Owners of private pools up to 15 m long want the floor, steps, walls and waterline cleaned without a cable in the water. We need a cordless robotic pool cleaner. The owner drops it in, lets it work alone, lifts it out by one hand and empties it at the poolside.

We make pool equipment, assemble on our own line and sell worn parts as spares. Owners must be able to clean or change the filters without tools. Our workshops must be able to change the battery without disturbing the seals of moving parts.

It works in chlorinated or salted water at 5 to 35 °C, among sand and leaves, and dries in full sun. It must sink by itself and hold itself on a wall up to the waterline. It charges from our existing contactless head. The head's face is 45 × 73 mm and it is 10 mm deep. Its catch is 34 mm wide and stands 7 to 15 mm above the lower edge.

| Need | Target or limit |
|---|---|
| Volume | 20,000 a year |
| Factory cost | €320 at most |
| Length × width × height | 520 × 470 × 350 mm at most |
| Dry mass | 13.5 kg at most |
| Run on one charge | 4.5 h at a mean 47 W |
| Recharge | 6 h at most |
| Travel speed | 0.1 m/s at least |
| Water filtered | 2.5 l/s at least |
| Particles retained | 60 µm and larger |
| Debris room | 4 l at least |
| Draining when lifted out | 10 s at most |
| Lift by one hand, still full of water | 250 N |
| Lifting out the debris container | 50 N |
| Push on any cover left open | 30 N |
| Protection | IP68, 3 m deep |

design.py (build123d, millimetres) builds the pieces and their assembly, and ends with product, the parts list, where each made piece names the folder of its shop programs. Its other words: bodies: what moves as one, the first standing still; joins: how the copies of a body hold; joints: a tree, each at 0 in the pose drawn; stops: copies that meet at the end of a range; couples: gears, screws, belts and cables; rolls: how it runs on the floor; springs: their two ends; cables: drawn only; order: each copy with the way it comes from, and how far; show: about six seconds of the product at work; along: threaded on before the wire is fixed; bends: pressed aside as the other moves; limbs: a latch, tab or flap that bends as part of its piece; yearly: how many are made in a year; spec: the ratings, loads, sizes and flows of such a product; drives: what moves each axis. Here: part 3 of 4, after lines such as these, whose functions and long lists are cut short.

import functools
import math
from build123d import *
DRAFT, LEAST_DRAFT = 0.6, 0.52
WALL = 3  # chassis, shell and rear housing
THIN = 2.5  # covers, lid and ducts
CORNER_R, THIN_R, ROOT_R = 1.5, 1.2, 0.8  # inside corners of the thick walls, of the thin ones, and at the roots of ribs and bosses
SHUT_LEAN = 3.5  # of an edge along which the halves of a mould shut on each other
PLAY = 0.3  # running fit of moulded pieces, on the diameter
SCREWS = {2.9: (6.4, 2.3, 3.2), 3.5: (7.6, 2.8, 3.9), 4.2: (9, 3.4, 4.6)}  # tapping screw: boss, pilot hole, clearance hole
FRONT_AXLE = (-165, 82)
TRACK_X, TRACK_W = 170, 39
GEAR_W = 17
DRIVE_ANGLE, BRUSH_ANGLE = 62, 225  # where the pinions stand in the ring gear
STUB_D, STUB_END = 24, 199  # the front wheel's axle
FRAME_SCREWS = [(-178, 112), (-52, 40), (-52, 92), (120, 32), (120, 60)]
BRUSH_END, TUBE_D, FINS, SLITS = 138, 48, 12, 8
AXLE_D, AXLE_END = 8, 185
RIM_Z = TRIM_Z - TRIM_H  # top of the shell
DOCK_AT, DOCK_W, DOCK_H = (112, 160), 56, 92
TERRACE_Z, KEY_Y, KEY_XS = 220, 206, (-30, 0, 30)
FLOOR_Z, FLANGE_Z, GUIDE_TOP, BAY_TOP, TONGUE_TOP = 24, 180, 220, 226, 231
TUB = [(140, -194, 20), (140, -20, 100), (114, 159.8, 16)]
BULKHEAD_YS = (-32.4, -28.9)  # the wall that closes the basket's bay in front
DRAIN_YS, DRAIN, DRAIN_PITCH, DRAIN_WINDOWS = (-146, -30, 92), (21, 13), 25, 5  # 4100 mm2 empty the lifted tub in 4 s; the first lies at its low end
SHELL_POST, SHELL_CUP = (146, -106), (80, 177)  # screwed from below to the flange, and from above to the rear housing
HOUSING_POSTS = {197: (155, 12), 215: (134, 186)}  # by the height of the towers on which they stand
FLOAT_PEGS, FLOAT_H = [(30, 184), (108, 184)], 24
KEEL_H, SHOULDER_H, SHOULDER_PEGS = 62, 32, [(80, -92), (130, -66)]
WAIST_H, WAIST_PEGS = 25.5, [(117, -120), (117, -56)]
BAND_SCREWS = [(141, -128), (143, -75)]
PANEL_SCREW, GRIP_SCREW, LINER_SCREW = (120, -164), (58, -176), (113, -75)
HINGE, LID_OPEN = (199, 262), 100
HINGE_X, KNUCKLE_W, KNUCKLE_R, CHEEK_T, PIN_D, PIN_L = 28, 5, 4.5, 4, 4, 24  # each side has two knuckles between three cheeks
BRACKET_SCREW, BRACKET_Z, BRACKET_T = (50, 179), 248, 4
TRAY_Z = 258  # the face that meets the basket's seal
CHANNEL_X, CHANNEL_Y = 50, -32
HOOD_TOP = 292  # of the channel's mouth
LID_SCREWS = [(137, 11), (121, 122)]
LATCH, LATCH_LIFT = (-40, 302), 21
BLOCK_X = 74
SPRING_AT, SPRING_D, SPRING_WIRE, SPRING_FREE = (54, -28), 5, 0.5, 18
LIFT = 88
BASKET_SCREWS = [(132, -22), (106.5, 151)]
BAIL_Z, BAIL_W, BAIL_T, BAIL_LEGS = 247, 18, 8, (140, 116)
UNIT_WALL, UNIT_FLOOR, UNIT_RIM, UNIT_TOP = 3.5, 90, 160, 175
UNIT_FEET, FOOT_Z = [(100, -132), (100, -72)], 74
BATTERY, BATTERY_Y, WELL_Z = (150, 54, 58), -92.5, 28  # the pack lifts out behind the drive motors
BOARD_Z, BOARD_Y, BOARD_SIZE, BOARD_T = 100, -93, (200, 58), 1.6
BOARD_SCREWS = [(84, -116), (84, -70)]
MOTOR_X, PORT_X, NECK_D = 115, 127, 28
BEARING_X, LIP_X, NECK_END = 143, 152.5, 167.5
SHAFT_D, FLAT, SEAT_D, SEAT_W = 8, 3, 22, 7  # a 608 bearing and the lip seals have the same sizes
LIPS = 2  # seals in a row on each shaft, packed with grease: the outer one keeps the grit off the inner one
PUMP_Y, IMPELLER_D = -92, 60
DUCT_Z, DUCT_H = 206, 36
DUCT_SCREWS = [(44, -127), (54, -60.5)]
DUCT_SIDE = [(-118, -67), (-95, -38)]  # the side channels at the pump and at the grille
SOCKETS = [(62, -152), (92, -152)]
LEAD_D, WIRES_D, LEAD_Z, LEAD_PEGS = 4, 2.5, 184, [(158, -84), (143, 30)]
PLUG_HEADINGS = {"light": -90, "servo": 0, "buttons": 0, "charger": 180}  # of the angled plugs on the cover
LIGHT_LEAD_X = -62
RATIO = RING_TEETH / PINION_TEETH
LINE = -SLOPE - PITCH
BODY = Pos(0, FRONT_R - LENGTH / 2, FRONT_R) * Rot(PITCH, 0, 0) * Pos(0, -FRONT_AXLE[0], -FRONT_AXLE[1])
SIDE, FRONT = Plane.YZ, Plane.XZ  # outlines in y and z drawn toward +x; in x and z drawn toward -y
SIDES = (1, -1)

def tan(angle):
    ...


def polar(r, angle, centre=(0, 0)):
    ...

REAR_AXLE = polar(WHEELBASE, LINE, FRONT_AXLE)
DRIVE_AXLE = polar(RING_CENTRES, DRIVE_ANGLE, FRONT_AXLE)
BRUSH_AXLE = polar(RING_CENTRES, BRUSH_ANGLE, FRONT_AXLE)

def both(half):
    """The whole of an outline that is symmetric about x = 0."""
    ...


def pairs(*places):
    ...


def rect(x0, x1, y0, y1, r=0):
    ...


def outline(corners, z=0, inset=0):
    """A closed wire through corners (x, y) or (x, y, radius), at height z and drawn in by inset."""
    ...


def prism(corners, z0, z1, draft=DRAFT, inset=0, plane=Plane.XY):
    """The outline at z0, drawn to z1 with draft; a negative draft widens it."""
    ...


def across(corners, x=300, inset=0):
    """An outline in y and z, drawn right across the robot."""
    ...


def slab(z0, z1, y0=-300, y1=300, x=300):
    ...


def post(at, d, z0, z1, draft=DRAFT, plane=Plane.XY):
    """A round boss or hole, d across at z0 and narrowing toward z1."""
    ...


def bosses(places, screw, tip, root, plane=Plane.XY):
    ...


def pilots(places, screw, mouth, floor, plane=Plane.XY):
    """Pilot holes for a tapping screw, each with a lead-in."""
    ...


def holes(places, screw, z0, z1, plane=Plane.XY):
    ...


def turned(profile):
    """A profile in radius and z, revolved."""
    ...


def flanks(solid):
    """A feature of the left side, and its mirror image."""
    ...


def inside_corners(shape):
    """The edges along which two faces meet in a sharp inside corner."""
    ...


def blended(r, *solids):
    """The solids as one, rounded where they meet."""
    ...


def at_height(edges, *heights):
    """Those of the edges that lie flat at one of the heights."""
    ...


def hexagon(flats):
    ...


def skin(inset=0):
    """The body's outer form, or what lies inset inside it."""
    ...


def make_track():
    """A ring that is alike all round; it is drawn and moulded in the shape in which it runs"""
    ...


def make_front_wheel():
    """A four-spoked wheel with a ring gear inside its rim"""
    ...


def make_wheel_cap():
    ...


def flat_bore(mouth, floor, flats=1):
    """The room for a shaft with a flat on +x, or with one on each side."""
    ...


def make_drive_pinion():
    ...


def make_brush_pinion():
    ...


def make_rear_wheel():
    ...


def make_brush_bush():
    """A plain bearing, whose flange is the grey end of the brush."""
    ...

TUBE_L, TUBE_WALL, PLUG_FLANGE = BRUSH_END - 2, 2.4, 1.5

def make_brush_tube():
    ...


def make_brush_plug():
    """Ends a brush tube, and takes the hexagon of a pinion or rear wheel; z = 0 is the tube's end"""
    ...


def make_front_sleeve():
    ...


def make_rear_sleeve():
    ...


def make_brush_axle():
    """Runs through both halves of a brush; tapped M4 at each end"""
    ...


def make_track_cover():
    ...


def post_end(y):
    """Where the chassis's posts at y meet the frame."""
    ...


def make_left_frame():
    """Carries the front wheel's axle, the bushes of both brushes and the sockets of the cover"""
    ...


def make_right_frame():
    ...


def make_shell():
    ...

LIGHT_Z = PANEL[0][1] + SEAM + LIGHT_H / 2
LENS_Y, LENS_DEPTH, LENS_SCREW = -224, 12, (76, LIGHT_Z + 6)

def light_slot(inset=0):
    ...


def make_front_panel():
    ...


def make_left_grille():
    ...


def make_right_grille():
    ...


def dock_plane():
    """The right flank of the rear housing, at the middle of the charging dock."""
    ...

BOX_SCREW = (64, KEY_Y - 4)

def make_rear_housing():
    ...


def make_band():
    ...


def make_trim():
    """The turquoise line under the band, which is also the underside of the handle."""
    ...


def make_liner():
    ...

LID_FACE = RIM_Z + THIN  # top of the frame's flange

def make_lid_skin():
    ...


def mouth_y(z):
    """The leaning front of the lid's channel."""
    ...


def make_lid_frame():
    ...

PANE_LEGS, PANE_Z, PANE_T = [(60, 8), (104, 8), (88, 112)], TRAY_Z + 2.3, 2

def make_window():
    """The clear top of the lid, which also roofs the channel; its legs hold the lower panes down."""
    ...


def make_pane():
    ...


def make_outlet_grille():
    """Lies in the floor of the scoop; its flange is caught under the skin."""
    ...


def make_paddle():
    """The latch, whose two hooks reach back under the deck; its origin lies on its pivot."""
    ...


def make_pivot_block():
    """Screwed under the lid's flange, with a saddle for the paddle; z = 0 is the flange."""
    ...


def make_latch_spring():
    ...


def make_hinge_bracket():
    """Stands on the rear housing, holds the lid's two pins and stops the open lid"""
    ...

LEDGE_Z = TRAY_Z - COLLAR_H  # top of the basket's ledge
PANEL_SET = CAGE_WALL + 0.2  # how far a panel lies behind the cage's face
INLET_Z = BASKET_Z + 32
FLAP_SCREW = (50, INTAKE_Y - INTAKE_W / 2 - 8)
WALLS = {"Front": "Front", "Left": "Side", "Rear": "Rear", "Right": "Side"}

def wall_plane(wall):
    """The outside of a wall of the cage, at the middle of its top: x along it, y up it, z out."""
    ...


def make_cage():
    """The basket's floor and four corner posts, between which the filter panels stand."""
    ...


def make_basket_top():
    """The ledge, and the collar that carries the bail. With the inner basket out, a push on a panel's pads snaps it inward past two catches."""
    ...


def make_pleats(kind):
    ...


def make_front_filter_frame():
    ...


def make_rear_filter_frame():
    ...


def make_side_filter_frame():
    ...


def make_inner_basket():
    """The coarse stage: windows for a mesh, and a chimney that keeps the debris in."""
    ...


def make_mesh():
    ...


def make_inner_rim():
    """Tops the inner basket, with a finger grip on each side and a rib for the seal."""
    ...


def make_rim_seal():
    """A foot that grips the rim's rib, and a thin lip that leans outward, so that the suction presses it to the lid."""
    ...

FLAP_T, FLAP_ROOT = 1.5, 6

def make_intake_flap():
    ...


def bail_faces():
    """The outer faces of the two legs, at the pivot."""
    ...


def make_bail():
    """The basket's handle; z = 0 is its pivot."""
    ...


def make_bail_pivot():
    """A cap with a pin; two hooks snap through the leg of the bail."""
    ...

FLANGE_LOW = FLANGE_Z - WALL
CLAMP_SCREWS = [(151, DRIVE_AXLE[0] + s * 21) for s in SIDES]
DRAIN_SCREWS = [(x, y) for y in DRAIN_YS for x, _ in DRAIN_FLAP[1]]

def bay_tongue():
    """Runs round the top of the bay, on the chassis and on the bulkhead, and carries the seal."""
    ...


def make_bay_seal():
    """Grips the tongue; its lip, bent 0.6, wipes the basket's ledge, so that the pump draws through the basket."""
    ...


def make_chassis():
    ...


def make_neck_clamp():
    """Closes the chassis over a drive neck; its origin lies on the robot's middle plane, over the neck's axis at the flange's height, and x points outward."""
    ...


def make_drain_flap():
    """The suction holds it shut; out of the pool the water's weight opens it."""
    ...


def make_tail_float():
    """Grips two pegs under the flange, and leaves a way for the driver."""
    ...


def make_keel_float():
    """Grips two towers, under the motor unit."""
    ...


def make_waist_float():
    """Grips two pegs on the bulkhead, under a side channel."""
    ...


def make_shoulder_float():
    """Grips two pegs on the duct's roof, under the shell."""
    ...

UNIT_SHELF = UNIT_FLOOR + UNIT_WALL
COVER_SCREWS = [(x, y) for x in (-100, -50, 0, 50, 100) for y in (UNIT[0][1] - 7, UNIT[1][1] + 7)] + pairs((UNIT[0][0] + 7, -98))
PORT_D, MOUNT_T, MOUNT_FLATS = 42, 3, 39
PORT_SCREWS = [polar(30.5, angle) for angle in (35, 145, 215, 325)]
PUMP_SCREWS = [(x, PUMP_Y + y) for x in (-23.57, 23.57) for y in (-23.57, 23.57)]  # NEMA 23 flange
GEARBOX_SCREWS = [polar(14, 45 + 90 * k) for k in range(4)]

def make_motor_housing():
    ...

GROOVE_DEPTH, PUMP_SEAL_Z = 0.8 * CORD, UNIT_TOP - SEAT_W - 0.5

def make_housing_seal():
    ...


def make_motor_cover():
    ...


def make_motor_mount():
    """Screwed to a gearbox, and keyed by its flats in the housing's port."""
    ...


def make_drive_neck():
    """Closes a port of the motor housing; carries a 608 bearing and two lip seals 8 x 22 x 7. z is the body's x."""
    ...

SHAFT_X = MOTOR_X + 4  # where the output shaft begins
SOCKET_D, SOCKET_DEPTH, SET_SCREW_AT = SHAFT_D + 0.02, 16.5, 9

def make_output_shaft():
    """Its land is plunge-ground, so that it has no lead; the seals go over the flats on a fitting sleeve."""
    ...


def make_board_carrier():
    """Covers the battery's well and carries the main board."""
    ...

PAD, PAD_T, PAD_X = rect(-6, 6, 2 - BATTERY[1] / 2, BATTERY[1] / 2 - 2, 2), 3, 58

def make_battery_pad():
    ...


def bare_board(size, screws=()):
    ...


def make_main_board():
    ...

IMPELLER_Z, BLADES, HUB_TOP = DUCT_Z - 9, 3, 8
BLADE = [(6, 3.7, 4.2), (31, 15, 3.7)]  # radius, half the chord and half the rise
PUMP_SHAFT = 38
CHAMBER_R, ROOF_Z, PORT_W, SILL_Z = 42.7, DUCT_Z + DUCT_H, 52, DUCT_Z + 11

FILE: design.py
SELECTOR_HUB, SERVO_SHAFT = 13, 7
HOOD = rect(-46.5, 46.5, PUMP_Y + 11.5, CHANNEL_Y - 1.5)
HOOD_Z, HOOD_SCREW = TRAY_Z + 2, (53, -78)
SERVO_Z, SERVO_LUG, SERVO_SCREWS = ROOF_Z + 7, (7, 9.5), [(-14.5, PUMP_Y), (34.5, PUMP_Y)]


def blade(below, above, belly):
    """One blade, from below to above its middle surface, and thicker by belly between its edges; the low edge leads."""
    return Solid.make_loft([SIDE * outline([(-c, h - below), (0, -below - belly), (c, -h - below), (c, above - h), (0, above + belly), (-c, h + above)], r) for r, c, h in BLADE], ruled=True)


def over_blade(*beyond):
    """The room above a blade's middle surface, which widens upward."""
    flare = 20 * tan(SHUT_LEAN + 1)
    return Solid.make_loft([SIDE * outline([(-c, h), (c, -h), (c + flare, 20 - h), (-c - flare, 20 + h)], r) for r, c, h in (*BLADE, *beyond)], ruled=True)


def make_impeller():
    seat = UNIT_RIM + PUMP_SHAFT - IMPELLER_Z
    with BuildPart() as impeller:
        add(turned([(0, -14), (7.1, -14), (7.6, HUB_TOP), (4.2, HUB_TOP), (4, seat + THIN), (0, seat + THIN)]))
        with PolarLocations(0, BLADES):
            add(over_blade() - post((0, 0), 14.3, -7, 30, 1.2), mode=Mode.SUBTRACT)  # over a blade the hub's draft runs the other way
            add(blade(0.5, 0.5, 1) & post((0, 0), IMPELLER_D, -10, 10, 0))
        add(flat_bore(-14, seat), mode=Mode.SUBTRACT)
        add(post((0, 0), 3.3, 0, HUB_TOP, 0), mode=Mode.SUBTRACT)
    return impeller.part


def channel(z0, z1, inset):
    """The way from the left grille through the pump to the right one."""
    (a0, a1), (b0, b1) = DUCT_SIDE
    return prism(both([(72, a0, 20), (132, b0, 20), (185, b0), (185, b1), (122, b1, 20), (66, a1, 20)]), z0, z1, inset=inset)


PLENUM, PLENUM_WALL = [(100, -140, 12), (100, BULKHEAD_YS[0] - 0.2)], 2.2


STRIP_GAP, STRIP_PRESS = 2, 0.75  # the room that the 3 mm foam strip has between bulkhead and tub; it is drawn only this far into the tub


def bulkhead_plan(inset, z0, z1, draft):
    """The tub's inside ahead of the bay, drawn in by inset."""
    return prism(both([TUB[0], (TUB[0][0], 0)]), z0, z1, draft, WALL + inset) & slab(z0, z1, y1=BULKHEAD_YS[0] + 1)

@functools.cache
def make_bulkhead():
    """Lies on the motor unit and closes the tub; its wall closes the bay, and has a ledge for the shroud's rear edge."""
    (x0, y), (x1, _), top, end = *SOCKETS, UNIT_TOP + THIN, TUB[0][0] - WALL - STRIP_GAP + 0.5
    ledge = PLENUM[1][0] - PLENUM_WALL - THIN_R - 0.5
    with BuildPart() as bulkhead:
        add(bulkhead_plan(STRIP_GAP, UNIT_TOP, FLANGE_Z, DRAFT))
        add(bulkhead_plan(STRIP_GAP + 2, top, FLANGE_Z, -DRAFT), mode=Mode.SUBTRACT)
        add(prism(both([PLENUM[0], (PLENUM[1][0], 0)]), UNIT_TOP, top, 0, PLENUM_WALL), mode=Mode.SUBTRACT)
        add(flanks(prism(rect(x0 - 10, x1 + 10, y - 9, y + 9, 8), UNIT_TOP, top, 0)), mode=Mode.SUBTRACT)
        add(prism(rect(-end, end, *BULKHEAD_YS), UNIT_TOP, BAY_TOP, LEAST_DRAFT))
        add(prism(rect(-ledge, ledge, BULKHEAD_YS[0] - 1.4, BULKHEAD_YS[0] + 1), UNIT_TOP, DUCT_Z - THIN))
        add([post(at, 5, top + 16, top - 1, -DRAFT) for at in pairs(*WAIST_PEGS)])
        add(bay_tongue() & prism(rect(0.8 - end, end - 0.8, -60, -20), BAY_TOP, TONGUE_TOP))
    return bulkhead.part


def make_bulkhead_seal():
    """Stuck round the bulkhead's rim and up both ends of its wall."""
    wall = TUB[0][0] - WALL
    with BuildPart() as strip:
        add(bulkhead_plan(-STRIP_PRESS, UNIT_TOP, FLANGE_Z, 0))
        add(bulkhead_plan(STRIP_GAP, UNIT_TOP, FLANGE_Z, DRAFT), mode=Mode.SUBTRACT)
        upright = [(wall - STRIP_GAP, UNIT_TOP), (wall + STRIP_PRESS, UNIT_TOP), (wall + STRIP_PRESS + (BAY_TOP - FLANGE_Z) * tan(LEAST_DRAFT), BAY_TOP), (wall - STRIP_GAP, BAY_TOP)]
        add(flanks(prism(upright, -BULKHEAD_YS[0] - 0.5, 0.5 - BULKHEAD_YS[1], 0, plane=FRONT)))
        add(make_bulkhead(), mode=Mode.SUBTRACT)
    return strip.part


def make_shroud():
    """The ring round the impeller, the floor of the channels with a sill under the selector, and a skirt that holds the bulkhead down."""
    pump, r, low = (0, PUMP_Y), IMPELLER_D / 2 + 1, DUCT_Z - THIN
    with BuildPart() as shroud:
        add(channel(low, DUCT_Z, -THIN - 0.4) & skin(6.5))
        add([prism(both(PLENUM), low, DUCT_Z, 0), prism(both(PLENUM), low, UNIT_TOP + THIN)])
        add(prism(both([PLENUM[0], (PLENUM[1][0], 0)]), low, UNIT_TOP, -DRAFT, PLENUM_WALL + 0.2), mode=Mode.SUBTRACT)
        add(Pos(*pump) * turned([(0, low + 1), (r + 3.1, low + 1), (r + 2.9, DUCT_Z - 16), (0, DUCT_Z - 16)]))
        fillet(at_height(inside_corners(shroud), low), THIN_R)
        add(Pos(*pump) * turned([(0, DUCT_Z), (r - 0.3, DUCT_Z), (r - 0.1, DUCT_Z - 13.5), (r + 1.6, DUCT_Z - 16), (0, DUCT_Z - 16)]), mode=Mode.SUBTRACT)
        ring = post(pump, 2 * CHAMBER_R - 1, DUCT_Z, SILL_Z) - post(pump, 2 * CHAMBER_R - 5.6, DUCT_Z, SILL_Z, -DRAFT)
        sill = blended(ROOT_R, ring.solid(), post(pump, 2 * CHAMBER_R + 2, low + 1, DUCT_Z, 0) - post(pump, 2 * CHAMBER_R - 9, low, DUCT_Z, 0))
        add(sill - prism(rect(-PORT_W / 2, PORT_W / 2, PUMP_Y + 20, PUMP_Y + 60), DUCT_Z, SILL_Z, -1))  # open to the rear
        add(holes(pairs(*DUCT_SCREWS), 3.5, low, DUCT_Z), mode=Mode.SUBTRACT)
    return shroud.part


def rear_port(inset=0):
    """Opens the selector's chamber to the rear, under the hood."""
    return prism(rect(-PORT_W / 2, PORT_W / 2, PUMP_Y + 20, PUMP_Y + CHAMBER_R + 5), DUCT_Z, ROOF_Z + THIN, -SHUT_LEAN, inset)


def top_port(z0, z1, centre):
    return post(centre, 2 * CHAMBER_R - 8, z0, z1, 0) & slab(z0, z1, centre[1] + 15)


def make_duct():
    """The selector's chamber and the two side channels; its roof carries the servo and the hood."""
    pump, top = (0, PUMP_Y), ROOF_Z + THIN
    with BuildPart() as duct:
        add(prism(HOOD, HOOD_Z, DUCT_Z, -DRAFT))
        add(prism(HOOD, HOOD_Z, DUCT_Z, inset=2.2), mode=Mode.SUBTRACT)
        fillet(inside_corners(duct), THIN_R)
        add(channel(DUCT_Z, top, -THIN - 0.4) & skin(6.5))
        add(post(pump, 2 * CHAMBER_R + 6, DUCT_Z, top))
        fillet(inside_corners(duct), THIN_R)
        add([post(at, 13, DUCT_Z, DUCT_Z + THIN, 0) for at in pairs(*DUCT_SCREWS)])
        add(rear_port(), mode=Mode.SUBTRACT)
        add([post(at, 5, top + 20, top - 1, -DRAFT) for at in pairs(*SHOULDER_PEGS)])
        add(bosses(pairs(HOOD_SCREW), 2.9, HOOD_Z, top - 1) + bosses(SERVO_SCREWS, 2.9, SERVO_Z + SERVO_LUG[0], top - 1))
        for room in (channel(DUCT_Z, ROOF_Z, -0.4), post(pump, 2 * CHAMBER_R + 0.8, DUCT_Z, ROOF_Z)):
            add(room.fillet(THIN_R, at_height(room.edges(), ROOF_Z)), mode=Mode.SUBTRACT)
        add([top_port(ROOF_Z, top, pump), post(pump, SELECTOR_HUB + PLAY, ROOF_Z, top, 0)], mode=Mode.SUBTRACT)
        add(pilots(pairs(HOOD_SCREW), 2.9, HOOD_Z, top) + pilots(SERVO_SCREWS, 2.9, SERVO_Z + SERVO_LUG[0], top), mode=Mode.SUBTRACT)
        add(holes(pairs(*DUCT_SCREWS), 3.5, DUCT_Z, DUCT_Z + THIN), mode=Mode.SUBTRACT)
    return duct.part


def selector_window(inset=0):
    return prism(rect(-PORT_W / 2, PORT_W / 2, 20, 60), SILL_Z + 0.3, ROOF_Z - 6.3 - inset, SHUT_LEAN, inset)


def make_selector():
    """A sleeve on four spokes over the impeller. Turned aside it opens a side jet; the top jet stays open between the spokes and under it."""
    low, top = SILL_Z + 0.3, ROOF_Z - 0.3
    with BuildPart() as selector:
        add(post((0, 0), 2 * CHAMBER_R - 0.2, low, top))
        fillet(at_height(selector.edges(), top), CORNER_R)  # clears the chamber's rounded corner
        add(post((0, 0), 2 * CHAMBER_R - 4.8, low, top - THIN), mode=Mode.SUBTRACT)
        with BuildSketch(Plane.XY.offset(top)):
            Circle(CHAMBER_R - 4)
            Circle(SELECTOR_HUB, mode=Mode.SUBTRACT)
            for angle in (45, -45):
                Rectangle(2 * CHAMBER_R, 6, angle, mode=Mode.SUBTRACT)
        extrude(amount=-THIN, mode=Mode.SUBTRACT)
        add(post((0, 0), SELECTOR_HUB, top, SERVO_Z - 0.3, 0.5))
        add(selector_window(), mode=Mode.SUBTRACT)
        add(flat_bore(SERVO_Z, SERVO_Z - SERVO_SHAFT), mode=Mode.SUBTRACT)  # its flat drives and clocks the sleeve
        add(post((0, 0), 3.3, top - THIN, SERVO_Z, -DRAFT), mode=Mode.SUBTRACT)
    return selector.part


def hood_form(inset=0, beyond=0):
    """Its open end leans as the mouth of the lid's channel does."""
    front, rear = HOOD[0][1], HOOD[2][1]
    end = [(mouth_y(z) - 0.8 + beyond, z) for z in (HOOD_Z - 9, HOOD_TOP + 2)]
    roof = across([(front - 6, HOOD_Z - 9), *end, (rear - 11, HOOD_TOP + 2, 14), (front - 6, HOOD_Z + 4)], inset=inset)
    return prism(rect(HOOD[0][0], HOOD[1][0], front, rear + 9), HOOD_Z - inset, HOOD_TOP + 3, inset=inset + 0.2) & roof


def make_hood():
    """Turns the top jet to the rear, into the lid's channel."""
    with BuildPart() as hood:
        add(hood_form())
        add([prism(rect(x - math.copysign(8, x), x + math.copysign(4.5, x), y - 4.5, y + 4.5, 2), HOOD_Z, HOOD_Z + THIN, 0) for x, y in pairs(HOOD_SCREW)])
        add(hood_form(2.2, 5), mode=Mode.SUBTRACT)
        fillet(inside_corners(hood).filter_by(lambda edge: abs(edge.center().X) < HOOD[1][0] - 2), THIN_R)
        add(holes(pairs(HOOD_SCREW), 2.9, HOOD_Z, HOOD_Z + THIN), mode=Mode.SUBTRACT)
    return hood.part


# ---------------------------------------------------------------- light, buttons and charging dock

LIGHT_BOARD, LIGHT_BOARD_Y = (130, 11), LENS_Y + 5.5
LENS_BACK = LENS_Y + LENS_DEPTH


def lens_box(y0, y1, grow, draft=-1):
    return prism(rect(-LIGHT_BOARD[0] / 2, LIGHT_BOARD[0] / 2, LIGHT_Z - LIGHT_BOARD[1] / 2, LIGHT_Z + LIGHT_BOARD[1] / 2, 0.3), -y0, -y1, draft, -grow, FRONT)


def make_lens():
    """The light strip, and behind it the trough in which the light board is potted."""
    x, z = LENS_SCREW
    with BuildPart() as lens:
        add(light_slot() & skin())
        add(lens_box(LENS_Y, LENS_BACK, 2))
        add(flanks(prism(rect(x - 10, x + 4.5, z - 7, z + 4.5, 2), -LENS_BACK, 2 - LENS_BACK, 0, plane=FRONT)))
        add([lens_box(LENS_Y + 2, LIGHT_BOARD_Y, -1), lens_box(LIGHT_BOARD_Y, LENS_BACK, 0.2)], mode=Mode.SUBTRACT)
        add(holes(pairs(LENS_SCREW), 2.9, -LENS_BACK, 2 - LENS_BACK, FRONT), mode=Mode.SUBTRACT)
    return lens.part


def make_light_board():
    return bare_board(LIGHT_BOARD)


def make_potting():
    with BuildPart() as resin:
        add(lens_box(LIGHT_BOARD_Y, LENS_BACK, 0.2) & slab(0, 300, LIGHT_BOARD_Y + BOARD_T))
        add(post((LIGHT_LEAD_X, LIGHT_Z), LEAD_D + 0.1, -LIGHT_BOARD_Y, -LENS_BACK, 0, FRONT), mode=Mode.SUBTRACT)
    return resin.part


BOX = rect(-47, 47, KEY_Y - 13, KEY_Y + 8, 3)
BOX_TOP = TERRACE_Z - WALL - 1.5
BOX_BOTTOM = BOX_TOP - 18
BUTTON_BOARD, BUTTON_Y, BUTTON_Z, BUTTON_SCREW = (88, 14), KEY_Y - 3.5, BOX_TOP - 7.3, 39
REED, REED_XS, REED_Y = (12, 3.6, 2.4), (-27, -3, 27), KEY_Y - 1  # the room of a reed switch; one end lies under its key's magnet
MAGNET_D, MAGNET_H, KEY_TRAVEL = 2, 2, 2.5  # the magnet of a key at rest leaves its reed switch open
RESIN_Z, BUTTON_LEAD = BOX_TOP - KEY_TRAVEL, (12, BUTTON_Y)


def make_button_box():
    """Water comes in under the keypad, so that depth presses no key; the board and its switches lie under resin."""
    x, y = BOX_SCREW
    screws = pairs((BUTTON_SCREW, BUTTON_Y))
    with BuildPart() as box:
        add(prism(BOX, BOX_TOP, BOX_BOTTOM))
        add(flanks(prism(rect(44, x + 4.5, y - 5, y + 5, 3), BOX_TOP - THIN, BOX_TOP, 0)))
        gusset = prism([(44, BOX_TOP - 1), (x - 3, BOX_TOP - 1), (x - 3, BOX_TOP - 4), (44, BOX_TOP - 14)], -y - 6, -y + 6, 0, plane=FRONT)
        for side in SIDES:
            add(flanks(gusset & prism(rect(40, x + 2, y + side * 3.2, y + side * 4.9), BOX_TOP, BOX_BOTTOM)))
        fillet(inside_corners(box).filter_by(lambda edge: abs(edge.center().Y - y) < 3.5), ROOT_R)  # between the gussets
        add(prism(BOX, BOX_TOP, BOX_BOTTOM + 2, inset=2), mode=Mode.SUBTRACT)
        add(flanks(prism(rect(12, 18, BOX[0][1] - 1, BOX[0][1] + 3), BOX_TOP, RESIN_Z, 3)), mode=Mode.SUBTRACT)  # vents, which drain down to the resin
        add(bosses(screws, 2.9, BUTTON_Z, BOX_BOTTOM + 1))
        fillet(at_height(inside_corners(box), BOX_BOTTOM + 2), ROOT_R)
        add(pilots(screws, 2.9, BUTTON_Z, BOX_BOTTOM + 2), mode=Mode.SUBTRACT)
        add(holes(pairs(BOX_SCREW), 2.9, BOX_TOP - THIN, BOX_TOP), mode=Mode.SUBTRACT)
        add(post(BUTTON_LEAD, 6, BOX_BOTTOM, BOX_BOTTOM + 2, 0), mode=Mode.SUBTRACT)  # for the lead's grommet
    return box.part


def make_keypad():
    """On, off and programme: three keys on a mat, held between the button box and the rear housing, each with a magnet."""
    with BuildPart() as pad:
        add(prism(BOX, BOX_TOP, BOX_TOP + 1.5, 0))
        add(prism(BOX, BOX_TOP, BOX_TOP + 0.8, 0, 2), mode=Mode.SUBTRACT)  # a thin web lets the keys travel
        for x in KEY_XS:
            add(prism(rect(x - 10, x + 10, KEY_Y - 4, KEY_Y + 4, 3), BOX_TOP, BOX_TOP + 1.5, 0, 0.4))
            add(prism(rect(x - 10, x + 10, KEY_Y - 4, KEY_Y + 4, 3), BOX_TOP + 1.5, TERRACE_Z + 1.5, 2, 0.4))
            add(post((x, REED_Y), MAGNET_D - 0.3, BOX_TOP, BOX_TOP + MAGNET_H, 0), mode=Mode.SUBTRACT)  # stretched over the magnet
    return pad.part


def make_button_board():
    return bare_board(BUTTON_BOARD, pairs((BUTTON_SCREW, 0)))


def make_button_potting():
    """Covers the board with its switches, resistors and screws, and seals the lead."""
    face = BUTTON_Z + BOARD_T
    with BuildPart() as resin:
        add(prism(BOX, BOX_TOP, BOX_BOTTOM + 2, inset=2) & slab(0, RESIN_Z))
        add([make_button_box(), Pos(0, BUTTON_Y, BUTTON_Z) * bare_board(BUTTON_BOARD)], mode=Mode.SUBTRACT)
        add([prism(rect(x - REED[0] / 2, x + REED[0] / 2, REED_Y - REED[1] / 2, REED_Y + REED[1] / 2), face, face + REED[2], 0) for x in REED_XS], mode=Mode.SUBTRACT)
        add(prism(rect(KEY_XS[0] - 2, KEY_XS[-1] + 2, BUTTON_Y - 5, BUTTON_Y - 2), face, face + 0.7, 0), mode=Mode.SUBTRACT)
        add([post(at, d, z, face + HEADS[2.9][1], 0) for at in pairs((BUTTON_SCREW, BUTTON_Y)) for d, z in ((5.7, face), (4, BOX_BOTTOM))], mode=Mode.SUBTRACT)
        add([post(BUTTON_LEAD, 9, BOX_BOTTOM, BOX_BOTTOM + 3.5, 0), post(BUTTON_LEAD, LEAD_D + 0.1, BOX_BOTTOM, BUTTON_Z, 0)], mode=Mode.SUBTRACT)
    return resin.part


DOCK_DEPTH, RECEIVER = 11, (48, 54, 14)
RECEIVER_SCREW, RECEIVER_LUG = 31.5, -DOCK_DEPTH - 8


def make_dock():
    """The cradle for the inductive charging head; z = 0 is the housing's flank."""
    field, screws = rect(-DOCK_W / 2, DOCK_W / 2, -DOCK_H / 2, DOCK_H / 2, 7), [(0, RECEIVER_SCREW), (0, -RECEIVER_SCREW)]
    with BuildPart() as dock:
        add(prism(field, 0, 1.4, 20))
        add(prism(field, 0, -DOCK_DEPTH, 1, 2.3))
        barb = [(DOCK_W / 2 - 3, -WALL - 0.15), (DOCK_W / 2 - 1.4, -WALL - 0.15), (DOCK_W / 2 - 1.4, -WALL - 0.8), (DOCK_W / 2 - 3, -WALL - 6)]
        add(flanks(prism(barb, -8, 8, 0, plane=FRONT)))
        add(prism([(-23.5, -34, 3), (23.5, -34, 3), (23.5, 41.5, 4), (-23.5, 41.5, 4)], 1.4, 2 - DOCK_DEPTH, 2), mode=Mode.SUBTRACT)
        add(prism(rect(-22, 22, -41.5, -36.2, 2), -DOCK_DEPTH, -1, 2), mode=Mode.SUBTRACT)
        fillet(at_height(inside_corners(dock), 2 - DOCK_DEPTH, -1), THIN_R)
        add(prism(rect(-18, 18, -28, -18, 1.5), -DOCK_DEPTH, 2 - DOCK_DEPTH, 0), mode=Mode.SUBTRACT)  # the head's catch
        add(bosses(screws, 2.9, RECEIVER_LUG, -DOCK_DEPTH + 1))
        fillet(at_height(inside_corners(dock), -DOCK_DEPTH), ROOT_R)
        add(pilots(screws, 2.9, RECEIVER_LUG, -DOCK_DEPTH), mode=Mode.SUBTRACT)
    return dock.part


# ---------------------------------------------------------------- bought parts

HEADS = {2.9: (5.5, 2.4), 3.5: (6.6, 2.9), 4.2: (8, 3.5), 3: (5.6, 2.4), 4: (8, 3.1)}


def make_screw(d, length):
    """A pan-head screw with a cross recess; the tapping sizes have a point."""
    head, high = HEADS[d]
    point = (0.8 * d, 0.1 * d) if d in SCREWS else (0.12 * d, 0.38 * d)
    with BuildPart() as screw:
        add(turned([(0, -length), (point[1], -length), (d / 2, point[0] - length), (d / 2, 0), (head / 2, 0), (head / 2, 0.55 * high), (0.32 * head, high), (0, high)]))
        with BuildSketch(Plane.XY.offset(high)):
            Rectangle(0.55 * head, 0.14 * head)
            Rectangle(0.14 * head, 0.55 * head)
        extrude(amount=-0.6 * high, mode=Mode.SUBTRACT)
    return screw.part


def make_ring(bore, outside, width):
    with BuildPart() as ring:
        with BuildSketch():
            Circle(outside / 2)
            if bore:
                Circle(bore / 2, mode=Mode.SUBTRACT)
        extrude(amount=width)
    return ring.part


def make_outer_ring():
    with BuildPart() as ring:
        add(make_ring(13.1, SEAT_D, SEAT_W))
        chamfer(ring.edges().filter_by(GeomType.CIRCLE).sort_by(SortBy.RADIUS)[-2:], 0.3)
    return ring.part


def make_set_screw():
    with BuildPart() as screw:
        add(turned([(0, -5), (1.55, -5), (2, -4.5), (2, 0), (0, 0)]))
        add(prism(hexagon(2), 0, -2, 0), mode=Mode.SUBTRACT)
    return screw.part


def make_o_ring():
    with BuildPart() as ring:
        Torus(PORT_D / 2 + 1, 1)
    return ring.part


def make_lip_seal():
    """Rotary shaft seal 8 x 22 x 7; its spring faces the water, at +z."""
    with BuildPart() as seal:
        add(turned([(10.5, 0), (11, 0.7), (11, 6.3), (10.5, 7), (9.3, 7), (9, 2), (6.1, 2), (5.8, 3), (6.9, 4.6), (6.5, 6.6), (5.6, 6.6), (4, 5), (5.4, 2), (5.5, 0)]))
    return seal.part


GEARBOX_L, CAN_L, ENCODER_L = 39.5, 57, 14


def make_gearbox():
    with BuildPart() as box:
        add(turned([(0, -GEARBOX_L), (17.6, -GEARBOX_L), (18, 0.4 - GEARBOX_L), (18, -0.4), (17.6, 0), (11, 0), (11, 2.5), (4.1, 2.5), (4.1, -7), (0, -7)]))
        with Locations(*GEARBOX_SCREWS):
            Cylinder(1.5, 14, mode=Mode.SUBTRACT)
    return box.part


def make_drive_motor():
    end = -GEARBOX_L - CAN_L
    with BuildPart() as motor:
        add(turned([(0, -GEARBOX_L), (17.9, -GEARBOX_L), (17.9, end, 1), (16, end), (16, end - ENCODER_L), (0, end - ENCODER_L)]))
        add(prism(rect(12, 17, -5, 5), end - 10, end - 4, 0))  # six-way plug
    return motor.part


def flatted_shaft(start, end, flat):
    with BuildPart() as shaft:
        add(post((0, 0), SHAFT_D, start, end, 0))
        chamfer(shaft.edges().group_by(Axis.Z)[-1], 0.4)
        add(prism(rect(FLAT, SHAFT_D, -SHAFT_D, SHAFT_D), end - flat, end, 0), mode=Mode.SUBTRACT)
    return shaft.part


def make_gearbox_shaft():
    return flatted_shaft(-7, 20, 15)


PUMP_MOTOR_L, PUMP_FLANGE = 50, 5


def make_pump_motor():
    with BuildPart() as motor:
        with BuildSketch():
            RectangleRounded(57, 57, 4)
            with Locations(*[(x, y - PUMP_Y) for x, y in PUMP_SCREWS]):
                Circle(2.5, mode=Mode.SUBTRACT)
        extrude(amount=-PUMP_FLANGE)
        add(turned([(0, -PUMP_MOTOR_L), (27, -PUMP_MOTOR_L, 2), (27, -1), (19.05, -1), (19.05, 1.6), (0, 1.6)]))
        add(post((0, 0), 8.1, -40, 2, 0), mode=Mode.SUBTRACT)
    return motor.part


def make_pump_rotor():
    with BuildPart() as shaft:
        add(flatted_shaft(-40, PUMP_SHAFT, 16))
        add(post((0, 0), 3, PUMP_SHAFT, PUMP_SHAFT - 9, 0), mode=Mode.SUBTRACT)
    return shaft.part


def make_servo():
    """It hangs with its output down; z = 0 is the face from which that stands."""
    with BuildPart() as servo:
        add(prism(rect(-10, 30, -10, 10, 2), 0, 26, 0))
        add(prism(rect(-18, 38, -9, 9, 2), *SERVO_LUG, 0))
        add(holes([(x, 0) for x, _ in SERVO_SCREWS], 2.9, *SERVO_LUG), mode=Mode.SUBTRACT)
        add(post((0, 0), SHAFT_D + 0.1, 0, 6, 0), mode=Mode.SUBTRACT)
    return servo.part


def make_servo_output():
    with BuildPart() as output:
        add(post((0, 0), SHAFT_D, -SERVO_SHAFT, 6, 0))
        add(prism(rect(FLAT, SHAFT_D, -SHAFT_D, SHAFT_D), -SERVO_SHAFT, 0, 0), mode=Mode.SUBTRACT)
        add(post((0, 0), 3, -SERVO_SHAFT, 3, 0), mode=Mode.SUBTRACT)
    return output.part


def make_battery():
    with BuildPart() as pack:
        Box(*BATTERY, align=(Align.CENTER, Align.CENTER, Align.MIN))
        fillet(pack.edges().filter_by(Axis.X), 4)
        chamfer(pack.faces().filter_by(Axis.X).edges(), 1)
    return pack.part


def make_receiver():
    width, height, deep = RECEIVER
    with BuildPart() as module:
        add(prism(rect(-width / 2, width / 2, -height / 2, height / 2, 4), -DOCK_DEPTH, -DOCK_DEPTH - deep, 0))
        add(prism(rect(-6, 6, -RECEIVER_SCREW - 5, RECEIVER_SCREW + 5, 3), RECEIVER_LUG, RECEIVER_LUG - THIN, 0))
        add(holes([(0, RECEIVER_SCREW), (0, -RECEIVER_SCREW)], 2.9, RECEIVER_LUG, RECEIVER_LUG - 3), mode=Mode.SUBTRACT)
    return module.part


SOCKET_TAIL, SOCKET_BARREL, SOCKET_NOSE, SOCKET_RING = -13, 4.5, 12, (14, 1.5)  # from the cover's top; bore and cord of the O-ring
PLUG_FOOT, PLUG_Z, PLUG_L = 5.5, 20, 24


def make_socket():
    """An M8 panel socket. It goes in from inside, with its wires and their plug, and its O-ring seals on the cover's ceiling."""
    face, (bore, cord) = -UNIT_WALL, SOCKET_RING
    with BuildPart() as socket:
        add(turned([(0, SOCKET_TAIL), (5, SOCKET_TAIL), (5, face - 4), (6, face - 4), (6, SOCKET_BARREL), (4, SOCKET_BARREL), (4, SOCKET_NOSE), (0, SOCKET_NOSE)]))
        add(prism(hexagon(20), face - 4, face, 0))
        add(turned(rect(bore / 2 - 0.1, bore / 2 + cord + 0.4, face - 0.8 * cord, face)), mode=Mode.SUBTRACT)
    return socket.part


def make_socket_ring():
    bore, cord = SOCKET_RING
    with BuildPart() as ring:
        Torus((bore + cord) / 2, cord / 2)
    return ring.part


def make_socket_nut():
    with BuildPart() as nut:
        with BuildSketch():
            RegularPolygon(7.5, 6, major_radius=False)
            Circle(6, mode=Mode.SUBTRACT)
        extrude(amount=3)
    return nut.part


def make_plug():
    """An angled M8 plug, moulded on its lead, which leaves toward +x."""
    with BuildPart() as plug:
        add(turned([(4, PLUG_FOOT), (5.7, PLUG_FOOT), (5.7, 14), (5, 14), (5, PLUG_Z + 5, 1.5), (0, PLUG_Z + 5), (0, SOCKET_NOSE), (4, SOCKET_NOSE)]))
        add(post((0, PLUG_Z), 8, 0, PLUG_L, 2, SIDE))
    return plug.part


def make_grommet():
    with BuildPart() as grommet:
        add(turned([(2, -1.5), (4.5, -1.5), (4.5, 0), (3, 0), (3, 2), (4.5, 2), (4.5, 3.5), (2, 3.5)]))
    return grommet.part


# ---------------------------------------------------------------- assembly

LID = BODY * Pos(0, *HINGE) * Rot(-LID_OPEN, 0, 0) * Pos(0, -HINGE[0], -HINGE[1])
BASKET = BODY * Pos(0, 0, LIFT)
UNDER = Rot(180, 0, 0)  # a screw that goes in from below


def axial(side, axle, x=TRACK_X, turn=LINE):
    """A place on an axle across the robot: z points outward, and x is turned from the rear upward."""
    return BODY * Plane((side * x, *axle), (0, *polar(1, turn)), (side, 0, 0)).location


def meshed(angle):
    """How far a pinion at that angle is turned, so that its teeth stand in the ring gear's gaps."""
    return angle + (LINE - angle) * RATIO


def spots(frame, places, z, turn=Location()):
    return [frame * Pos(*at, z) * turn for at in places]


DRIVE_TURN = meshed(DRIVE_ANGLE)
BRUSHES = [(side, axle, turn) for axle, turn in ((BRUSH_AXLE, meshed(BRUSH_ANGLE)), (REAR_AXLE, LINE)) for side in SIDES]
PORTS = [axial(s, DRIVE_AXLE, 0, 0) for s in SIDES]
FILTERS = {wall: BASKET * wall_plane(wall).offset(-PANEL_SET).location for wall in WALLS}
DOCK = BODY * dock_plane().location
PUMP = BODY * Pos(0, PUMP_Y)
LEAD_PLUGS = {name: Pos(*at, UNIT_TOP) * Rot(0, 0, heading) for (name, heading), at in zip(PLUG_HEADINGS.items(), pairs(*SOCKETS))}

if __name__ == "__main__":
    tapping = {size: make_screw(*size) for size in ((2.9, 9.5), (2.9, 16), (3.5, 13), (3.5, 16), (4.2, 16))}
    metric = {size: make_screw(*size) for size in ((3, 8), (3, 10), (4, 10))}
    wheel, cap, track, cover, rear_wheel = make_front_wheel(), make_wheel_cap(), make_track(), make_track_cover(), make_rear_wheel()
    drive_pinion, brush_pinion, bush, tube, plug, axle = make_drive_pinion(), make_brush_pinion(), make_brush_bush(), make_brush_tube(), make_brush_plug(), make_brush_axle()
    front_sleeve, rear_sleeve, washer = make_front_sleeve(), make_rear_sleeve(), make_ring(4.3, 12, 1)
    gearbox, motor, motor_shaft, mount, output, neck = make_gearbox(), make_drive_motor(), make_gearbox_shaft(), make_motor_mount(), make_output_shaft(), make_drive_neck()
    inner_ring, outer_ring, lip_seal, o_ring, set_screw = make_ring(SHAFT_D, 12.5, SEAT_W), make_outer_ring(), make_lip_seal(), make_o_ring(), make_set_screw()
    socket, socket_ring, nut, lead_plug = make_socket(), make_socket_ring(), make_socket_nut(), make_plug()
    pad, clamp, drain_flap, magnet = make_battery_pad(), make_neck_clamp(), make_drain_flap(), make_ring(0, MAGNET_D, MAGNET_H)
    tail_float, keel_float, waist_float, shoulder_float = make_tail_float(), make_keel_float(), make_waist_float(), make_shoulder_float()
    pane, block, spring, pin, pivot = make_pane(), make_pivot_block(), make_latch_spring(), make_ring(0, PIN_D, PIN_L), make_bail_pivot()
    side_frame, side_pleats = make_side_filter_frame(), make_pleats("Side")
    turns = (Location(), Rot(0, 0, 180))
    flips = (Location(), Rot(0, 180, 0))
    assembly = Compound(children=[
        BODY * make_chassis(),  # Chassis-1
        *[place * drain_flap for place in spots(BODY, [(0, y) for y in DRAIN_YS], FLOOR_Z - FLAP_T)],  # Drain flap
        *[place * tapping[2.9, 9.5] for place in spots(BODY, DRAIN_SCREWS, FLOOR_Z - FLAP_T, UNDER)],  # Drain screw
        *[BODY * Pos(0, 0, FLANGE_LOW - FLOAT_H / 2) * flip * tail_float for flip in flips],  # Tail float
        *[BODY * Pos(0, 0, FLOOR_Z + WALL + KEEL_H / 2) * flip * keel_float for flip in flips],  # Keel float
        *[BODY * Pos(0, DRIVE_AXLE[0], FLANGE_Z) * turn * clamp for turn in turns],  # Neck clamp
        *[place * tapping[3.5, 13] for place in spots(BODY, pairs(*CLAMP_SCREWS), FLANGE_Z + THIN)],  # Clamp screw
        axial(1, FRONT_AXLE) * make_left_frame(),  # Left frame-1
        axial(-1, FRONT_AXLE) * make_right_frame(),  # Right frame-1
        *[axial(s, at, post_end(at[0]) + WALL) * tapping[4.2, 16] for s in SIDES for at in FRAME_SCREWS],  # Frame screw
        *[axial(s, FRONT_AXLE) * wheel for s in SIDES],  # Front wheel
        *[axial(s, FRONT_AXLE, STUB_END) * cap for s in SIDES],  # Wheel cap
        *[axial(s, FRONT_AXLE, STUB_END + THIN) * tapping[4.2, 16] for s in SIDES],  # Wheel screw
        *[axial(s, REAR_AXLE) * rear_wheel for s in SIDES],  # Rear wheel
        *[axial(s, FRONT_AXLE) * track for s in SIDES],  # Track
        *[axial(s, FRONT_AXLE) * cover for s in SIDES],  # Track cover
        *[axial(s, at, turn=turn) * brush_pinion for s, at, turn in BRUSHES[:2]],  # Brush pinion
        *[axial(s, at) * bush for s, at, _ in BRUSHES],  # Brush bush
        *[axial(s, at, BRUSH_END - TUBE_L, turn) * tube for s, at, turn in BRUSHES],  # Brush tube
        *[axial(s, at, BRUSH_END, turn) * plug for s, at, turn in BRUSHES],  # Brush plug
        *[axial(s, at, BRUSH_END - TUBE_L, turn) * UNDER * plug for s, at, turn in BRUSHES],  # Brush plug
        *[axial(s, at, BRUSH_END - TUBE_L, 12) * front_sleeve for s, at, _ in BRUSHES[:2]],  # Front sleeve
        *[axial(s, at, BRUSH_END - TUBE_L, 12) * rear_sleeve for s, at, _ in BRUSHES[2:]],  # Rear sleeve
        *[axial(1, at, 0) * axle for at in (BRUSH_AXLE, REAR_AXLE)],  # Brush axle
        *[axial(s, at, AXLE_END) * washer for s, at, _ in BRUSHES],  # Axle washer
        *[axial(s, at, AXLE_END + 1) * metric[4, 10] for s, at, _ in BRUSHES],  # Axle screw
        BODY * make_motor_housing(),  # Motor housing-1
        *[place * tapping[4.2, 16] for place in spots(BODY, pairs(*UNIT_FEET), FOOT_Z - WALL, UNDER)],  # Unit screw
        *[place * pad for z in (WELL_Z + UNIT_WALL, UNIT_SHELF - PAD_T) for place in spots(BODY, pairs((PAD_X, BATTERY_Y)), z)],  # Battery pad
        BODY * Pos(0, BATTERY_Y, (WELL_Z + UNIT_WALL + UNIT_SHELF - BATTERY[2]) / 2) * make_battery(),  # Battery-1
        BODY * make_board_carrier(),  # Board carrier-1
        BODY * Pos(0, BOARD_Y, BOARD_Z) * make_main_board(),  # Main board-1
        *[place * tapping[2.9, 16] for place in spots(BODY, pairs(*BOARD_SCREWS), BOARD_Z + BOARD_T)],  # Board screw
        *[port * Pos(0, 0, MOTOR_X) * gearbox for port in PORTS],  # Gearbox
        *[axial(s, DRIVE_AXLE, MOTOR_X, 90) * motor for s in SIDES],  # Drive motor
        *[axial(s, DRIVE_AXLE, MOTOR_X, DRIVE_TURN) * motor_shaft for s in SIDES],  # Gearbox shaft
        *[port * Pos(0, 0, MOTOR_X) * mount for port in PORTS],  # Motor mount
        *[place * metric[3, 8] for port in PORTS for place in spots(port, GEARBOX_SCREWS, MOTOR_X + MOUNT_T)],  # Gearbox screw
        *[axial(s, DRIVE_AXLE, SHAFT_X, DRIVE_TURN) * output for s in SIDES],  # Output shaft
        *[axial(s, DRIVE_AXLE, SHAFT_X + SET_SCREW_AT, DRIVE_TURN) * Pos(8, 0, 0) * Rot(0, 90, 0) * set_screw for s in SIDES],  # Set screw
        *[port * neck for port in PORTS],  # Drive neck
        *[port * Pos(0, 0, PORT_X - 1.35) * o_ring for port in PORTS],  # Neck O-ring
        *[port * Pos(0, 0, BEARING_X) * inner_ring for port in PORTS],  # Bearing inner ring
        *[port * Pos(0, 0, BEARING_X) * outer_ring for port in PORTS],  # Bearing outer ring
        *[port * Pos(0, 0, LIP_X + k * SEAT_W) * lip_seal for k in range(LIPS) for port in PORTS],  # Lip seal
        *[place * tapping[3.5, 13] for port in PORTS for place in spots(port, PORT_SCREWS, PORT_X + WALL)],  # Neck screw
        *[axial(s, DRIVE_AXLE, turn=DRIVE_TURN) * drive_pinion for s in SIDES],  # Drive pinion
        *[axial(s, DRIVE_AXLE, TRACK_X + GEAR_W) * metric[3, 10] for s in SIDES],  # Pinion screw
        BODY * make_housing_seal(),  # Housing seal-1
        BODY * make_motor_cover(),  # Motor cover-1

        *[place * tapping[3.5, 13] for place in spots(BODY, COVER_SCREWS, UNIT_RIM + UNIT_WALL)],  # Cover screw
        *[place * socket for place in spots(BODY, pairs(*SOCKETS), UNIT_TOP)],  # Socket
        *[place * socket_ring for place in spots(BODY, pairs(*SOCKETS), UNIT_TOP - UNIT_WALL - 0.4 * SOCKET_RING[1])],  # Socket O-ring
        *[place * nut for place in spots(BODY, pairs(*SOCKETS), UNIT_TOP)],  # Socket nut
        *[BODY * place * lead_plug for place in LEAD_PLUGS.values()],  # Plug
        *[PUMP * Pos(0, 0, PUMP_SEAL_Z + k * SEAT_W) * lip_seal for k in range(LIPS)],  # Lip seal
        PUMP * Pos(0, 0, UNIT_RIM) * make_pump_motor(),  # Pump motor-1
        PUMP * Pos(0, 0, UNIT_RIM) * make_pump_rotor(),  # Pump rotor-1
        *[place * tapping[4.2, 16] for place in spots(BODY, PUMP_SCREWS, UNIT_RIM - PUMP_FLANGE, UNDER)],  # Pump screw
        PUMP * Pos(0, 0, IMPELLER_Z) * make_impeller(),  # Impeller-1
        PUMP * Pos(0, 0, UNIT_RIM + PUMP_SHAFT + THIN) * metric[3, 10],  # Impeller screw-1
        BODY * make_bulkhead(),  # Bulkhead-1
        BODY * make_bulkhead_seal(),  # Bulkhead seal-1
        *[BODY * Pos(0, 0, UNIT_TOP + THIN + WAIST_H / 2) * flip * waist_float for flip in flips],  # Waist float
        BODY * make_bay_seal(),  # Bay seal-1
        BODY * make_shroud(),  # Shroud-1
        BODY * make_duct(),  # Duct-1
        *[place * tapping[3.5, 16] for place in spots(BODY, pairs(*DUCT_SCREWS), DUCT_Z + THIN)],  # Duct screw
        PUMP * make_selector(),  # Selector-1
        PUMP * Pos(0, 0, ROOF_Z - 0.3 - THIN) * UNDER * metric[3, 10],  # Selector screw-1
        PUMP * Pos(0, 0, SERVO_Z) * make_servo(),  # Servo-1
        PUMP * Pos(0, 0, SERVO_Z) * make_servo_output(),  # Servo output-1
        *[place * tapping[2.9, 9.5] for place in spots(BODY, SERVO_SCREWS, SERVO_Z + SERVO_LUG[1])],  # Servo screw
        BODY * make_hood(),  # Hood-1
        *[place * tapping[2.9, 9.5] for place in spots(BODY, pairs(HOOD_SCREW), HOOD_Z + THIN)],  # Hood screw
        *[BODY * Pos(0, 0, ROOF_Z + THIN + SHOULDER_H / 2) * flip * shoulder_float for flip in flips],  # Shoulder float
        BODY * make_rear_housing(),  # Rear housing-1
        *[place * tapping[4.2, 16] for z, at in HOUSING_POSTS.items() for place in spots(BODY, pairs(at), z - WALL, UNDER)],  # Housing screw
        DOCK * make_dock(),  # Dock-1
        DOCK * make_receiver(),  # Charging receiver-1
        *[place * tapping[2.9, 9.5] for place in spots(DOCK, [(0, s * RECEIVER_SCREW) for s in SIDES], RECEIVER_LUG - THIN, UNDER)],  # Receiver screw
        BODY * make_keypad(),  # Keypad-1
        *[place * magnet for place in spots(BODY, [(x, REED_Y) for x in KEY_XS], BOX_TOP)],  # Key magnet
        BODY * make_button_box(),  # Button box-1
        BODY * Pos(*BUTTON_LEAD, BOX_BOTTOM) * make_grommet(),  # Grommet-1
        BODY * Pos(0, BUTTON_Y, BUTTON_Z) * make_button_board(),  # Button board-1
        *[place * tapping[2.9, 9.5] for place in spots(BODY, pairs((BUTTON_SCREW, BUTTON_Y)), BUTTON_Z + BOARD_T)],  # Button screw
        BODY * make_button_potting(),  # Button potting-1
        *[place * tapping[2.9, 9.5] for place in spots(BODY, pairs(BOX_SCREW), BOX_TOP - THIN, UNDER)],  # Box screw
        BODY * make_left_grille(),  # Left grille-1
        BODY * make_right_grille(),  # Right grille-1
        BODY * make_shell(),  # Shell-1
        *[place * tapping[4.2, 16] for place in spots(BODY, pairs(SHELL_POST), FLANGE_LOW, UNDER) + spots(BODY, pairs(SHELL_CUP), BRACKET_Z + WALL)],  # Shell screw
        BODY * make_front_panel(),  # Front panel-1
        BODY * make_lens(),  # Lens-1
        BODY * Pos(0, LIGHT_BOARD_Y + BOARD_T, LIGHT_Z) * Rot(90, 0, 0) * make_light_board(),  # Light board-1
        BODY * make_potting(),  # Potting-1
        *[place * tapping[2.9, 9.5] for place in spots(BODY * FRONT.location, pairs(LENS_SCREW), -LENS_BACK, UNDER)],  # Lens screw
        BODY * make_liner(),  # Liner-1
        *[place * tapping[3.5, 13] for place in spots(BODY, pairs(LINER_SCREW), RIM_Z - WALL, UNDER)],  # Liner screw
        BODY * make_trim(),  # Trim-1
        BODY * make_band(),  # Band-1
        *[place * tapping[3.5, 13] for place in spots(BODY, pairs(GRIP_SCREW), RIM_Z, UNDER)],  # Grip screw
        *[place * tapping[3.5, 16] for place in spots(BODY, pairs(*BAND_SCREWS, PANEL_SCREW), RIM_Z - WALL, UNDER)],  # Band screw
        BODY * make_hinge_bracket(),  # Hinge bracket-1
        *[place * tapping[4.2, 16] for place in spots(BODY, pairs(BRACKET_SCREW), BRACKET_Z + BRACKET_T)],  # Bracket screw
        *[axial(s, HINGE, HINGE_X - PIN_L / 2) * pin for s in SIDES],  # Hinge pin
        LID * make_lid_frame(),  # Lid frame-1
        LID * make_lid_skin(),  # Lid skin-1
        LID * make_window(),  # Window-1
        *[LID * Pos(0, 0, PANE_Z) * flip * pane for flip in flips],  # Pane
        LID * make_outlet_grille(),  # Outlet grille-1
        *[place * tapping[3.5, 13] for place in spots(LID, pairs(*LID_SCREWS), RIM_Z, UNDER)],  # Lid screw
        LID * Pos(0, *LATCH) * make_paddle(),  # Paddle-1
        *[LID * Pos(0, LATCH[0], RIM_Z) * turn * Pos(BLOCK_X, 0, 0) * block for turn in turns],  # Pivot block
        *[place * tapping[3.5, 16] for place in spots(LID, pairs((BLOCK_X, LATCH[0])), RIM_Z - THIN, UNDER)],  # Block screw
        *[place * spring for place in spots(LID, pairs(SPRING_AT), LID_FACE)],  # Latch spring
        BASKET * make_cage(),  # Cage-1
        BASKET * make_basket_top(),  # Basket top-1
        *[place * tapping[2.9, 9.5] for place in spots(BASKET, pairs(*BASKET_SCREWS), LEDGE_Z)],  # Basket screw
        FILTERS["Front"] * make_front_filter_frame(),  # Front filter frame-1
        FILTERS["Front"] * make_pleats("Front"),  # Front pleats-1
        FILTERS["Rear"] * make_rear_filter_frame(),  # Rear filter frame-1
        FILTERS["Rear"] * make_pleats("Rear"),  # Rear pleats-1
        *[FILTERS[wall] * side_frame for wall in ("Left", "Right")],  # Side filter frame
        *[FILTERS[wall] * side_pleats for wall in ("Left", "Right")],  # Side pleats
        BASKET * make_inner_basket(),  # Inner basket-1
        BASKET * make_mesh(),  # Mesh-1
        BASKET * make_inner_rim(),  # Inner rim-1
        BASKET * make_rim_seal(),  # Rim seal-1
        BASKET * Pos(0, FLAP_SCREW[1], INLET_Z) * make_intake_flap(),  # Intake flap-1
        *[place * tapping[2.9, 9.5] for place in spots(BASKET, pairs(FLAP_SCREW), INLET_Z + FLAP_T)],  # Flap screw
        BASKET * Pos(0, 0, BAIL_Z) * make_bail(),  # Bail-1
        *[BASKET * Pos(0, 0, BAIL_Z) * face.location * pivot for face in bail_faces()],  # Bail pivot
    ])


# ---------------------------------------------------------------- product

DARK, TURQUOISE, PALE, GREY, BLACK = "#1b1f2b plastic", "#1fc4c8 plastic", "#e4e2e4 plastic", "#4a4f58 plastic", "#17181b plastic"
WHITE, POM = "#efece0 plastic", "acetal (POM)"
MADE = {
    "Chassis": ("ABS", BLACK), "Drain flap": ("rubber EPDM", "black rubber"), "Neck clamp": ("ABS", BLACK), "Bulkhead": ("ABS", BLACK), "Bay seal": ("TPE", "black rubber"),
    "Tail float": ("foam", BLACK), "Keel float": ("foam", BLACK), "Waist float": ("foam", BLACK), "Shoulder float": ("foam", BLACK),  # closed-cell polypropylene, 60 g a litre
    "Left frame": ("PP-GF30", DARK), "Right frame": ("PP-GF30", DARK), "Front wheel": (POM, GREY), "Wheel cap": (POM, GREY), "Rear wheel": (POM, GREY),
    "Track": ("TPE", "#6e7178 rubber"), "Track cover": ("ASA", "#3a4150 plastic"), "Brush pinion": (POM, WHITE), "Drive pinion": (POM, WHITE),
    "Brush bush": ("HDPE", "#5c6068 plastic"), "Brush tube": ("PVC", GREY), "Brush plug": ("PVC", GREY),
    "Front sleeve": ("TPE", "#35363c rubber"), "Rear sleeve": ("TPE", "#35363c rubber"), "Brush axle": ("stainless steel 316", "stainless steel"),
    "Motor housing": ("PBT-GF30", BLACK), "Motor cover": ("PBT-GF30", BLACK), "Battery pad": ("foam", "#303030 rubber"), "Board carrier": ("ABS V0", GREY),
    "Main board": ("FR4", "green"), "Motor mount": ("PA6-GF30", GREY), "Output shaft": ("stainless steel 316", "stainless steel"), "Drive neck": ("PBT-GF30", BLACK),
    "Impeller": ("PA6-GF30", "#e8dca8 plastic"), "Shroud": ("ABS", BLACK), "Duct": ("ABS", BLACK), "Selector": (POM, WHITE), "Hood": ("ABS", BLACK),
    "Rear housing": ("ASA", DARK), "Dock": ("ASA", TURQUOISE), "Keypad": ("silicone", "#1fc4c8 rubber"), "Button box": ("ABS", BLACK), "Button board": ("FR4", "green"),
    "Left grille": ("ASA", TURQUOISE), "Right grille": ("ASA", TURQUOISE), "Shell": ("ASA", DARK), "Front panel": ("ASA", DARK), "Lens": ("PC", "clear"), "Light board": ("FR4", "green"),
    "Liner": ("ABS", "#b9c2c8 paint"), "Trim": ("ASA", TURQUOISE), "Band": ("ASA", DARK), "Hinge bracket": ("PP-GF30", BLACK),
    "Lid frame": ("ASA", TURQUOISE), "Lid skin": ("ASA", DARK), "Window": ("PC", "clear"), "Pane": ("PC", "clear"), "Outlet grille": ("ASA", TURQUOISE),
    "Paddle": ("ASA", TURQUOISE), "Pivot block": ("ASA", TURQUOISE), "Latch spring": ("stainless steel 316", "stainless steel"),
    "Cage": ("PP", PALE), "Basket top": ("PP", PALE), "Front filter frame": ("ABS", BLACK), "Rear filter frame": ("ABS", BLACK), "Side filter frame": ("ABS", BLACK),
    "Inner basket": ("PP", PALE), "Inner rim": ("PP", PALE), "Rim seal": ("TPE", "black rubber"), "Intake flap": ("rubber EPDM", "black rubber"), "Bail": ("PP", PALE), "Bail pivot": ("PP", PALE),
}
FASTENERS = {  # all in A4 stainless; machine screws and set screws are bought with a locking patch, which is left off
    "TAPPING 2.9x9.5": ["Drain screw", "Button screw", "Servo screw", "Hood screw", "Receiver screw", "Box screw", "Lens screw", "Basket screw", "Flap screw"],
    "TAPPING 2.9x16": ["Board screw"],
    "TAPPING 3.5x13": ["Clamp screw", "Neck screw", "Cover screw", "Liner screw", "Grip screw", "Lid screw"],
    "TAPPING 3.5x16": ["Duct screw", "Band screw", "Block screw"],
    "TAPPING 4.2x16": ["Frame screw", "Wheel screw", "Unit screw", "Pump screw", "Housing screw", "Shell screw", "Bracket screw"],
    "ISO7045 M3x8": ["Gearbox screw"],
    "ISO7045 M3x10": ["Pinion screw", "Impeller screw", "Selector screw"],
    "ISO7045 M4x10": ["Axle screw"],
    "ISO4026 M4x5": ["Set screw"],
}


def thread(d, pitch, start, end, male=False):
    return {"male": male, "d": d, "pitch": pitch, "from": list(start), "to": list(end)}


def unit(name, material, finish, grams, *threads):
    return {"bought": name, "material": material, "finish": finish, "grams": grams, **({"threads": list(threads)} if threads else {})}


GEARMOTOR = "24 V DC motor with 36 mm planetary gearbox and Hall encoder, 110 rpm, 1.5 N m"
PUMP_MOTOR = "brushless motor 57 mm with driver and two ball bearings, 24 V, 38 W, 3000 rpm, 0.12 N m, ground stainless shaft, turning anticlockwise seen from its end"
SERVO = "underwater servo, IP68 to 10 m, 5 V, 270 deg, 0.8 N m, 8 mm stainless D-shaft"
PANEL_SOCKET = "IP68 panel socket M8, 4 poles, 4 A, rear-mounted, with potted wires and M12 x 1 locknut"
pieces = {name: {"folder": name.lower().replace(" ", "_"), "material": material, "finish": finish} for name, (material, finish) in MADE.items()}
pieces |= {name: {"bought": size, "material": "stainless steel 316", "finish": "stainless steel"} for size, names in FASTENERS.items() for name in names}
pieces |= {
    "Axle washer": unit("large washer ISO 7093 M4, 4.3 x 12 x 1, A4", "stainless steel 316", "stainless steel", 0.8),
    "Hinge pin": unit("knurled pin 4 x 24, A4, knurled over its outer 4 mm", "stainless steel 316", "stainless steel", 2.4),  # drawn without its knurl
    "Battery": unit("lithium-ion battery pack 6S2P of 5.8 Ah 21700 cells, 21.6 V, 11.6 Ah, with thermistor and a protection board that also stops the charge outside 0 to 45 C", "cells in shrink sleeve", "#2a62b8 plastic", 966),
    "Gearbox": unit(GEARMOTOR, "steel and zinc", "steel", 182, *[thread(3, 0.5, (*at, 0), (*at, -7)) for at in GEARBOX_SCREWS]),
    "Drive motor": unit(GEARMOTOR, "zinc steel", "grey zinc steel", 227),
    "Gearbox shaft": unit(GEARMOTOR, "steel C45", "steel", 11),
    "Bearing inner ring": {"bought": "BEARING 608"},
    "Bearing outer ring": {"bought": "BEARING 608"},
    "Lip seal": unit("rotary shaft seal 8 x 22 x 7, type A, nbr, stainless spring", "rubber NBR", "black rubber", 5),
    "Neck O-ring": {"bought": "ORING 42x2", "material": "rubber NBR"},
    "Housing seal": unit("O-ring 215 x 3, nbr, laid in the groove", "rubber NBR", "black rubber", 6),
    "Socket": unit(PANEL_SOCKET, "PA6-GF30", BLACK, 5, thread(12, 1, (0, 0, -UNIT_WALL), (0, 0, SOCKET_BARREL), True), thread(8, 1, (0, 0, SOCKET_BARREL), (0, 0, SOCKET_NOSE), True)),
    "Socket nut": unit(PANEL_SOCKET, "stainless steel 316", "stainless steel", 2, thread(12, 1, (0, 0, 0), (0, 0, 3))),
    "Socket O-ring": {"bought": "ORING {}x{}".format(*SOCKET_RING), "material": "rubber NBR"},
    "Plug": unit("IP68 angled plug M8, 4 poles, 4 A, moulded on its lead, with sealed stainless coupling nut", "TPU", BLACK, 6, thread(8, 1, (0, 0, PLUG_FOOT), (0, 0, SOCKET_NOSE))),
    "Bulkhead seal": unit("self-adhesive closed-cell EPDM foam strip, 3 thick", "foam", "black rubber", 1.5),
    "Key magnet": unit(f"samarium-cobalt disc magnet {MAGNET_D} x {MAGNET_H}, Sm2Co17, 1.05 T along its axis", "samarium cobalt", "steel", 0.05),
    "Pump motor": unit(PUMP_MOTOR, "steel and aluminium", "blackened steel", 620),
